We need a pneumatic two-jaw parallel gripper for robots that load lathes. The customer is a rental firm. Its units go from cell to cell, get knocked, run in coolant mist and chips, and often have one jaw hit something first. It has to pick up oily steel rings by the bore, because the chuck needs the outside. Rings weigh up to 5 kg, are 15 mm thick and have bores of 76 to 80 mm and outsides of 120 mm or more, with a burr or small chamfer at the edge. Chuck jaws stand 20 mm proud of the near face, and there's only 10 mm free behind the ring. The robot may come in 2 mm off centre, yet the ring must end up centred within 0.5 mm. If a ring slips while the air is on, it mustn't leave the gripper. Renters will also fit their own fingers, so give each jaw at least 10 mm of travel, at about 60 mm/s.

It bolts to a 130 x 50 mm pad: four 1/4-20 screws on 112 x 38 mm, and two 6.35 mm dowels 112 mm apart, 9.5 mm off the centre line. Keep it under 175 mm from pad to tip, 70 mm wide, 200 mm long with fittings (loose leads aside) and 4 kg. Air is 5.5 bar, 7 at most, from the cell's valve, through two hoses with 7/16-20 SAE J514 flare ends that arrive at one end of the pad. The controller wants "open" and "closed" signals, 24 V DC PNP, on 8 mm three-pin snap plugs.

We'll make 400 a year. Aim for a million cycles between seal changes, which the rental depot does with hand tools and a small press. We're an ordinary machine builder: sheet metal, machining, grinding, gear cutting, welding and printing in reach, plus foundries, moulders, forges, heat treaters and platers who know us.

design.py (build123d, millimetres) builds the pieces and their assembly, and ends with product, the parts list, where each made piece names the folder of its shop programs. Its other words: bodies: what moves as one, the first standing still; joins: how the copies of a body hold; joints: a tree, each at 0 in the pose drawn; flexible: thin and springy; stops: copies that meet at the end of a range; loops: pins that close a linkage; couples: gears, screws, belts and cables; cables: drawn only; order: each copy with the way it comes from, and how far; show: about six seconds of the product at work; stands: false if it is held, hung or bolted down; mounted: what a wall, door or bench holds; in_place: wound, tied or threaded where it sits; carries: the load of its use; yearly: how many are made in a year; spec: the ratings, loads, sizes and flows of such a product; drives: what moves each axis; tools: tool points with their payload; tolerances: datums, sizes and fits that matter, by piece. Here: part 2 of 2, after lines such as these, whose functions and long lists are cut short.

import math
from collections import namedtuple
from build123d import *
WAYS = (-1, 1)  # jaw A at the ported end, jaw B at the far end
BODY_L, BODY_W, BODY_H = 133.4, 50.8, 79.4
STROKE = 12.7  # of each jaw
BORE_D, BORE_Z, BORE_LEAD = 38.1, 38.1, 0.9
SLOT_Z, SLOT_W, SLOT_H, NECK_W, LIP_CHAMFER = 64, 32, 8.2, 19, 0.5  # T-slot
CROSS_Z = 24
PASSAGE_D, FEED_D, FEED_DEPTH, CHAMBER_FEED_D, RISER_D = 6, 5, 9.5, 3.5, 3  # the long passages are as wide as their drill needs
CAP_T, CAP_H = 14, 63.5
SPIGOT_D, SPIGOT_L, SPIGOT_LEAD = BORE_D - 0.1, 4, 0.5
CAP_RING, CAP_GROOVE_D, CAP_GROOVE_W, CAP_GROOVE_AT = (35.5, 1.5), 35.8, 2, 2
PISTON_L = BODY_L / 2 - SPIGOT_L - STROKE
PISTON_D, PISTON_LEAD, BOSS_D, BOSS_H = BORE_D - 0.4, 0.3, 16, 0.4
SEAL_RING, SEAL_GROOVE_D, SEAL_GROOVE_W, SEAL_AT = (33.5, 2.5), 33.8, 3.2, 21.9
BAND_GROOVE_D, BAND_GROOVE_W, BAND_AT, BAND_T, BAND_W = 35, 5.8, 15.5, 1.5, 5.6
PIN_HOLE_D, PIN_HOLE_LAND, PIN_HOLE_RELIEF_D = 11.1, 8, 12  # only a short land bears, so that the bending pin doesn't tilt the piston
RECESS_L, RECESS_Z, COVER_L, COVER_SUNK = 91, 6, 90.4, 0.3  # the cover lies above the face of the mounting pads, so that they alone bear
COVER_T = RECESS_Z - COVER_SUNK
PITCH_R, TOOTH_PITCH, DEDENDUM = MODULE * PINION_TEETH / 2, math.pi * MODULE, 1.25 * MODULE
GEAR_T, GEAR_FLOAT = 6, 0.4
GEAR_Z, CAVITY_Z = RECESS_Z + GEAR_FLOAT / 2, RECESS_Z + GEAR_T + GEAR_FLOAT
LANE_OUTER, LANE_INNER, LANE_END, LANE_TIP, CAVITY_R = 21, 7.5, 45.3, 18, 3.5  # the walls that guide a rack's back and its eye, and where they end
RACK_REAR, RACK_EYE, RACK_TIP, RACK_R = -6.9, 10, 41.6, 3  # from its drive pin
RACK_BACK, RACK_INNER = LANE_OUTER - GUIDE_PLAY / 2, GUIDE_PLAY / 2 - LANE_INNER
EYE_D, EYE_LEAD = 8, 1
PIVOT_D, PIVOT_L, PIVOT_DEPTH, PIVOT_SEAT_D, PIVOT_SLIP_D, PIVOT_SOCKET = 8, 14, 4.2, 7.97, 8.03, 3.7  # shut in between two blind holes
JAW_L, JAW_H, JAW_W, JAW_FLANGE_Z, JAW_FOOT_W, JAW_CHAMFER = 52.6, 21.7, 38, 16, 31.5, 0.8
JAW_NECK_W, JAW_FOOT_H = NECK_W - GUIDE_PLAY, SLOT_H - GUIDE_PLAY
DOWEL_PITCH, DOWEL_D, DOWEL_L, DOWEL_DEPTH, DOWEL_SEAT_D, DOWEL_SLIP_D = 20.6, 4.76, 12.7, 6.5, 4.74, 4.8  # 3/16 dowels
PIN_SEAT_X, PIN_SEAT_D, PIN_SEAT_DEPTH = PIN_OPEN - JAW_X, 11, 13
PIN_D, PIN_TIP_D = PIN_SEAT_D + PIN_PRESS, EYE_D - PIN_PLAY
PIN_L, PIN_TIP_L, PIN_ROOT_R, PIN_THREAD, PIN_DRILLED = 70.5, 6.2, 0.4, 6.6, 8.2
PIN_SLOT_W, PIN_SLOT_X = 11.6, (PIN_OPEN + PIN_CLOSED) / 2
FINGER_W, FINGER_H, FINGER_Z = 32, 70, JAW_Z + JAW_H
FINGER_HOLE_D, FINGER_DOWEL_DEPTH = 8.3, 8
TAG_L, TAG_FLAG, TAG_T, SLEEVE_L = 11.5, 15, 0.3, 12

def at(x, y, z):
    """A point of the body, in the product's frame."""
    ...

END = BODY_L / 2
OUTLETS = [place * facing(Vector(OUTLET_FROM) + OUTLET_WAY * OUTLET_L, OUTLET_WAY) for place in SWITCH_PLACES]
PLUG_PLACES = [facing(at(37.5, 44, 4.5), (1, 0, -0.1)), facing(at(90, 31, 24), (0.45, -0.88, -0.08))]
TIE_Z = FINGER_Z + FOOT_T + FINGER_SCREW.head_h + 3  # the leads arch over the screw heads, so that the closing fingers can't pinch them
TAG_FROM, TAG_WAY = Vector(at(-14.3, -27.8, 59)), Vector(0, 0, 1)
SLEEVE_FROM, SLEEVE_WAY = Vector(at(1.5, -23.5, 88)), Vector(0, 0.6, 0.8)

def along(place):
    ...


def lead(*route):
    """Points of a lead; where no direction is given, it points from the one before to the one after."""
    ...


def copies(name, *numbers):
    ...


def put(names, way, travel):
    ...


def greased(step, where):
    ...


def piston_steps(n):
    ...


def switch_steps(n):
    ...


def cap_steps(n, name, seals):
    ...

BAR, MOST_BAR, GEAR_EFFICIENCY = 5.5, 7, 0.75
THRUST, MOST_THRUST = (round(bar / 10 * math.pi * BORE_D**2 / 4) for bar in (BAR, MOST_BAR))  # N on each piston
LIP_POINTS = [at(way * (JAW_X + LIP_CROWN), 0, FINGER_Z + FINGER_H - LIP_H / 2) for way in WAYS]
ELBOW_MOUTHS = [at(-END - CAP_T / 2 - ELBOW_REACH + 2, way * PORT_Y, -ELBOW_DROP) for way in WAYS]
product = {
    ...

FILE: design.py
    # One valve feeds both pistons, so they are one axis. Each drives its own jaw, and racks and pinion carry only the difference;
    # the rating is what a jaw gets that meets the work first: its own piston's thrust, and the other's less the loss in lanes and teeth
    "drives": [{"joint": "piston A", "by": ["Body-1", "Piston-1"], "rated": round((1 + GEAR_EFFICIENCY) * THRUST), "peak": round((1 + GEAR_EFFICIENCY) * MOST_THRUST), "speed": 60}],
    "tools": [{"on": "Finger-1", "at": LIP_POINTS[0], "payload_kg": 5}],
    # Air: 5.5 bar, 7 at most, 29 cm3 a stroke, from the cell's 5/2 valve, which the stop circuit also commands. Elbow-1 closes, Elbow-2 opens.
    # Rail: 24 V DC from the controller's input card, 10 mA a switch and 0.1 A at most on each output; there is no other electric part.
    # Switch-1 (closed) and Switch-2 (open) each have a lead of 3 x 0.14 mm2 (+24 V, 0 V, signal) to the Switch plug of the same number.
    "cables": [
        lead(along(OUTLETS[0]), (-11.5, -37, 44), (-6.5, -35.5, 56), (-1.5, -31, 73), (SLEEVE_FROM, SLEEVE_WAY), (SLEEVE_FROM + SLEEVE_WAY * SLEEVE_L, SLEEVE_WAY),
             (at(1.5, 0, TIE_Z), (0, 1, 0)), (1.6, 18, 101), (3.6, 32.5, 76), (11.5, 36, 50), (20.4, 40, 21), along(PLUG_PLACES[0])),
        lead(along(OUTLETS[1]), (20.5, -35.5, 40.2), (9, -32.5, 39.8), (-2.5, -28.8, 42.5), (TAG_FROM, TAG_WAY), (TAG_FROM + TAG_WAY * TAG_L, TAG_WAY), (-8, -25.5, 85), (-2.2, -17, 98.5),
             (at(-1.5, 0, TIE_Z), (0, 1, 0)), (-1.5, 15, 99.5), (2.4, 25.6, 85), (9.6, 29, 69), (18.6, 29.5, 47.7), (38.3, 32, 26.5), (59, 38.5, 19), (78, 40, 24), along(PLUG_PLACES[1])),
    ],
    "order": [
        {"put": ["Body-1"]}, put(["Pivot pin-1", "Riser plug-1"], (0, 0, -1), 25),
        *piston_steps(1), *piston_steps(2),
        greased(put(copies("Rack", 1, 2), (0, 0, -1), 20), "lanes and teeth"), greased(put(["Pinion-1"], (0, 0, -1), 20), "bore and teeth"),  # timed with both jaws fully open
        put(["Bottom cover-1"], (0, 0, -1), 15), put(copies("Cover screw", 1, 2, 3, 4), (0, 0, -1), 20),
        put(["Switch clamp-1"], (-1, 0, 0), 65), put(["Switch clamp-2"], (1, 0, 0), 55),  # the caps then keep them in the groove
        *cap_steps(1, "Ported cap-1", copies("Passage seal", 1, 2)), *cap_steps(2, "Far cap-1", ["Passage seal-3"]),
        put(["Elbow-1"], (0, 0, -1), 15), put(["Elbow-2"], (0, 0, -1), 15),
        put(copies("Finger", 1, 2), (0, 0, 1), 20), put(copies("Finger screw", 1, 2, 3, 4), (0, 0, 1), 70),
        put(["Label-1"], (0, 1, 0), 5), *switch_steps(1), *switch_steps(2),
        put(copies("Switch plug", 1, 2), (0, 1, 0), 20),
        {"put": ["Flag tag-1", "Sleeve tag-1"], "in_place": "wound"}, {"put": ["Cable tie-1"], "in_place": "tied"},
    ],
    "show": [{"move": {"piston A": STROKE}, "seconds": 1.2}, {"move": {"piston A": 0}, "seconds": 1.2}, {"move": {"piston A": STROKE}, "seconds": 1},
             {"move": {"piston A": STROKE / 4}, "seconds": 1}, {"move": {"piston A": STROKE}, "seconds": 0.8}, {"move": {"piston A": 0}, "seconds": 0.8}],
    "tolerances": {  # sizes hold before coating
        "Body": {"general": "ISO 2768-mK", "datums": [[0, BODY_W / 2, BODY_H / 2], [END - 3, 0, 0], [END, 0, SLOT_Z - 3]],
                 "features": [{"at": [0, 0, BORE_Z + BORE_D / 2], "size": "H7", "position": 0.05, "ra": 0.4},
                              {"at": [0, 0, CAVITY_Z + PIVOT_DEPTH / 2], "d": PIVOT_SEAT_D, "size": "H7", "position": 0.03},
                              *[{"at": [0, way * NECK_W / 2, BODY_H - 3], "place": 0.015, "ra": 0.8} for way in WAYS],
                              *[{"at": [0, (NECK_W + SLOT_W) / 4, z], "place": 0.015, "ra": 0.8} for z in (SLOT_Z, SLOT_Z + SLOT_H)],
                              *[{"at": [way * PIN_SLOT_X, way * y, GEAR_Z + GEAR_T / 2], "place": 0.015, "ra": 0.8} for way in WAYS for y in (-LANE_OUTER, LANE_INNER)],
                              {"at": [0, BODY_W / 2 - 2, RECESS_Z], "place": 0.05}, {"at": [0, -PITCH_R, CAVITY_Z], "place": 0.05}]},
        **{name: {"general": "ISO 2768-mK", "datums": [[0, 0, CAP_H - 2], [-out * (SPIGOT_L - 0.75), 0, BORE_Z + SPIGOT_D / 2]],
                  "features": [{"at": [-out * (SPIGOT_L - 0.75), 0, BORE_Z + SPIGOT_D / 2], "size": "h8"},
                               {"at": [-out * CAP_GROOVE_AT, 0, BORE_Z + CAP_GROOVE_D / 2], "size": "h9", "ra": 1.6},
                               {"at": [-out * SPIGOT_L, 0, BORE_Z], "place": 0.05}]} for name, out in zip(("Ported cap", "Far cap"), WAYS)},
        "Bottom cover": {"general": "ISO 2768-mK", "datums": [[COVER_L / 4, 0, COVER_T], [PIVOT_SLIP_D / 2, 0, COVER_T - PIVOT_SOCKET / 2]],
                         "features": [{"at": [0, 0, COVER_T - PIVOT_SOCKET / 2], "d": PIVOT_SLIP_D, "size": "H7"}]},
        "Piston": {"general": "ISO 2768-fH", "datums": [[0, PISTON_D / 2, PIN_HOLE_LAND], [0, 0, PISTON_L / 2]],
                   "features": [{"at": [0, 0, 0], "d": PIN_HOLE_D, "size": "H7", "position": 0.04}, {"at": [0, PISTON_D / 2, PIN_HOLE_LAND], "size": "h9"},
                                {"at": [0, 0, -PISTON_L / 2], "place": 0.05},
                                *[{"at": [0, BAND_GROOVE_D / 2, way * BAND_AT], "size": "h8"} for way in WAYS],
                                *[{"at": [0, SEAL_GROOVE_D / 2, way * SEAL_AT], "size": "h9", "ra": 0.8} for way in WAYS]]},
        "Jaw": {"general": "ISO 2768-fH", "datums": [[JAW_L / 3, JAW_FOOT_W / 4, 0], [JAW_L / 3, JAW_NECK_W / 2, JAW_FLANGE_Z - 2], [JAW_L / 2, 0, JAW_H / 2]],
                "features": [*[{"at": [JAW_L / 3, way * JAW_NECK_W / 2, JAW_FLANGE_Z - 2], "place": 0.008, "ra": 0.4} for way in WAYS],  # neck width
                             *[{"at": [JAW_L / 3, way * (JAW_NECK_W + JAW_FOOT_W) / 4, JAW_FOOT_H], "place": 0.008, "ra": 0.4} for way in WAYS],  # foot height
                             {"at": [PIN_SEAT_X, 0, PIN_SEAT_DEPTH / 2], "d": PIN_SEAT_D, "size": "H6", "position": 0.02},
                             *[{"at": [way * DOWEL_PITCH / 2, 0, JAW_H - DOWEL_DEPTH / 2], "d": DOWEL_SEAT_D, "size": "H6", "position": 0.02} for way in WAYS]]},
        "Drive pin": {"general": "ISO 2768-fH", "datums": [[PIN_D / 2, 0, PIN_L / 2], [PIN_D / 3, 0, PIN_L]],
                      "features": [{"at": [PIN_D / 2, 0, PIN_L / 2], "size": "js5", "ra": 0.4}, {"at": [PIN_TIP_D / 2, 0, PIN_TIP_L / 2], "size": "js5", "position": 0.01, "ra": 0.4}]},
        "Rack": {"general": "ISO 2768-fH", "datums": [[0, PITCH_R, 0], [RACK_EYE, RACK_BACK, GEAR_T / 2], [EYE_D / 2, 0, GEAR_T / 2]],
                 "features": [{"at": [0, 0, GEAR_T / 2], "d": EYE_D, "size": "H6", "position": 0.02}, {"at": [0, PITCH_R, GEAR_T], "place": 0.02},
                              *[{"at": [0, y, GEAR_T / 2], "place": 0.008, "ra": 0.4} for y in (RACK_BACK, RACK_INNER)]]},
        "Pinion": {"general": "ISO 2768-fH", "datums": [[PIVOT_D, 0, 0], [PIVOT_SLIP_D / 2, 0, GEAR_T / 2]],
                   "features": [{"at": [0, 0, GEAR_T / 2], "d": PIVOT_SLIP_D, "size": "H6", "ra": 0.4}, {"at": [PIVOT_D, 0, GEAR_T], "place": 0.02}]},
        "Finger": {"general": "ISO 2768-mK", "datums": [[0, FINGER_W / 4, 0]],
                   "features": [{"at": [way * DOWEL_PITCH / 2, 0, FINGER_DOWEL_DEPTH / 2], "d": DOWEL_SLIP_D, "size": "H9", "position": 0.03} for way in WAYS]},
    },
    "carries": [{"on": copies("Finger", 1, 2), "newtons": 50}],
    "stands": False,
    "mounted": ["Body-1"],
    "spec": {
        "grams": 3400,
        "volts": 24,
        "mates": [["Body-1", "1/4-20"], ["Ported cap-1", "NPT 1/8"]],
        "flows": [{"of": "air", "bar": MOST_BAR, "in": ELBOW_MOUTHS[1], "out": at(0, 0, BORE_Z), "bore": RISER_D},
                  {"of": "air", "bar": MOST_BAR, "in": ELBOW_MOUTHS[0], "out": at(END - SPIGOT_L + 1, 0, CROSS_Z), "bore": CHAMBER_FEED_D}],
        "loads": [{"on": f"Finger-{n}", "newtons": MOST_THRUST, "way": [-way, 0, 0], "at": point} for n, way, point in zip((1, 2), WAYS, LIP_POINTS)] + [{"in": "Body-1", "bar": MOST_BAR}],
        # 500 N at the top of each jaw; the greased T-slot (friction 0.15 to 0.1) leaves 358 to 427 N at the ring on these long fingers
        "work": [{"drive": "piston A", "by": "fluid", "out": "jaw A", "travel": STROKE, "newtons": 500, "rated": THRUST}],
    },
}
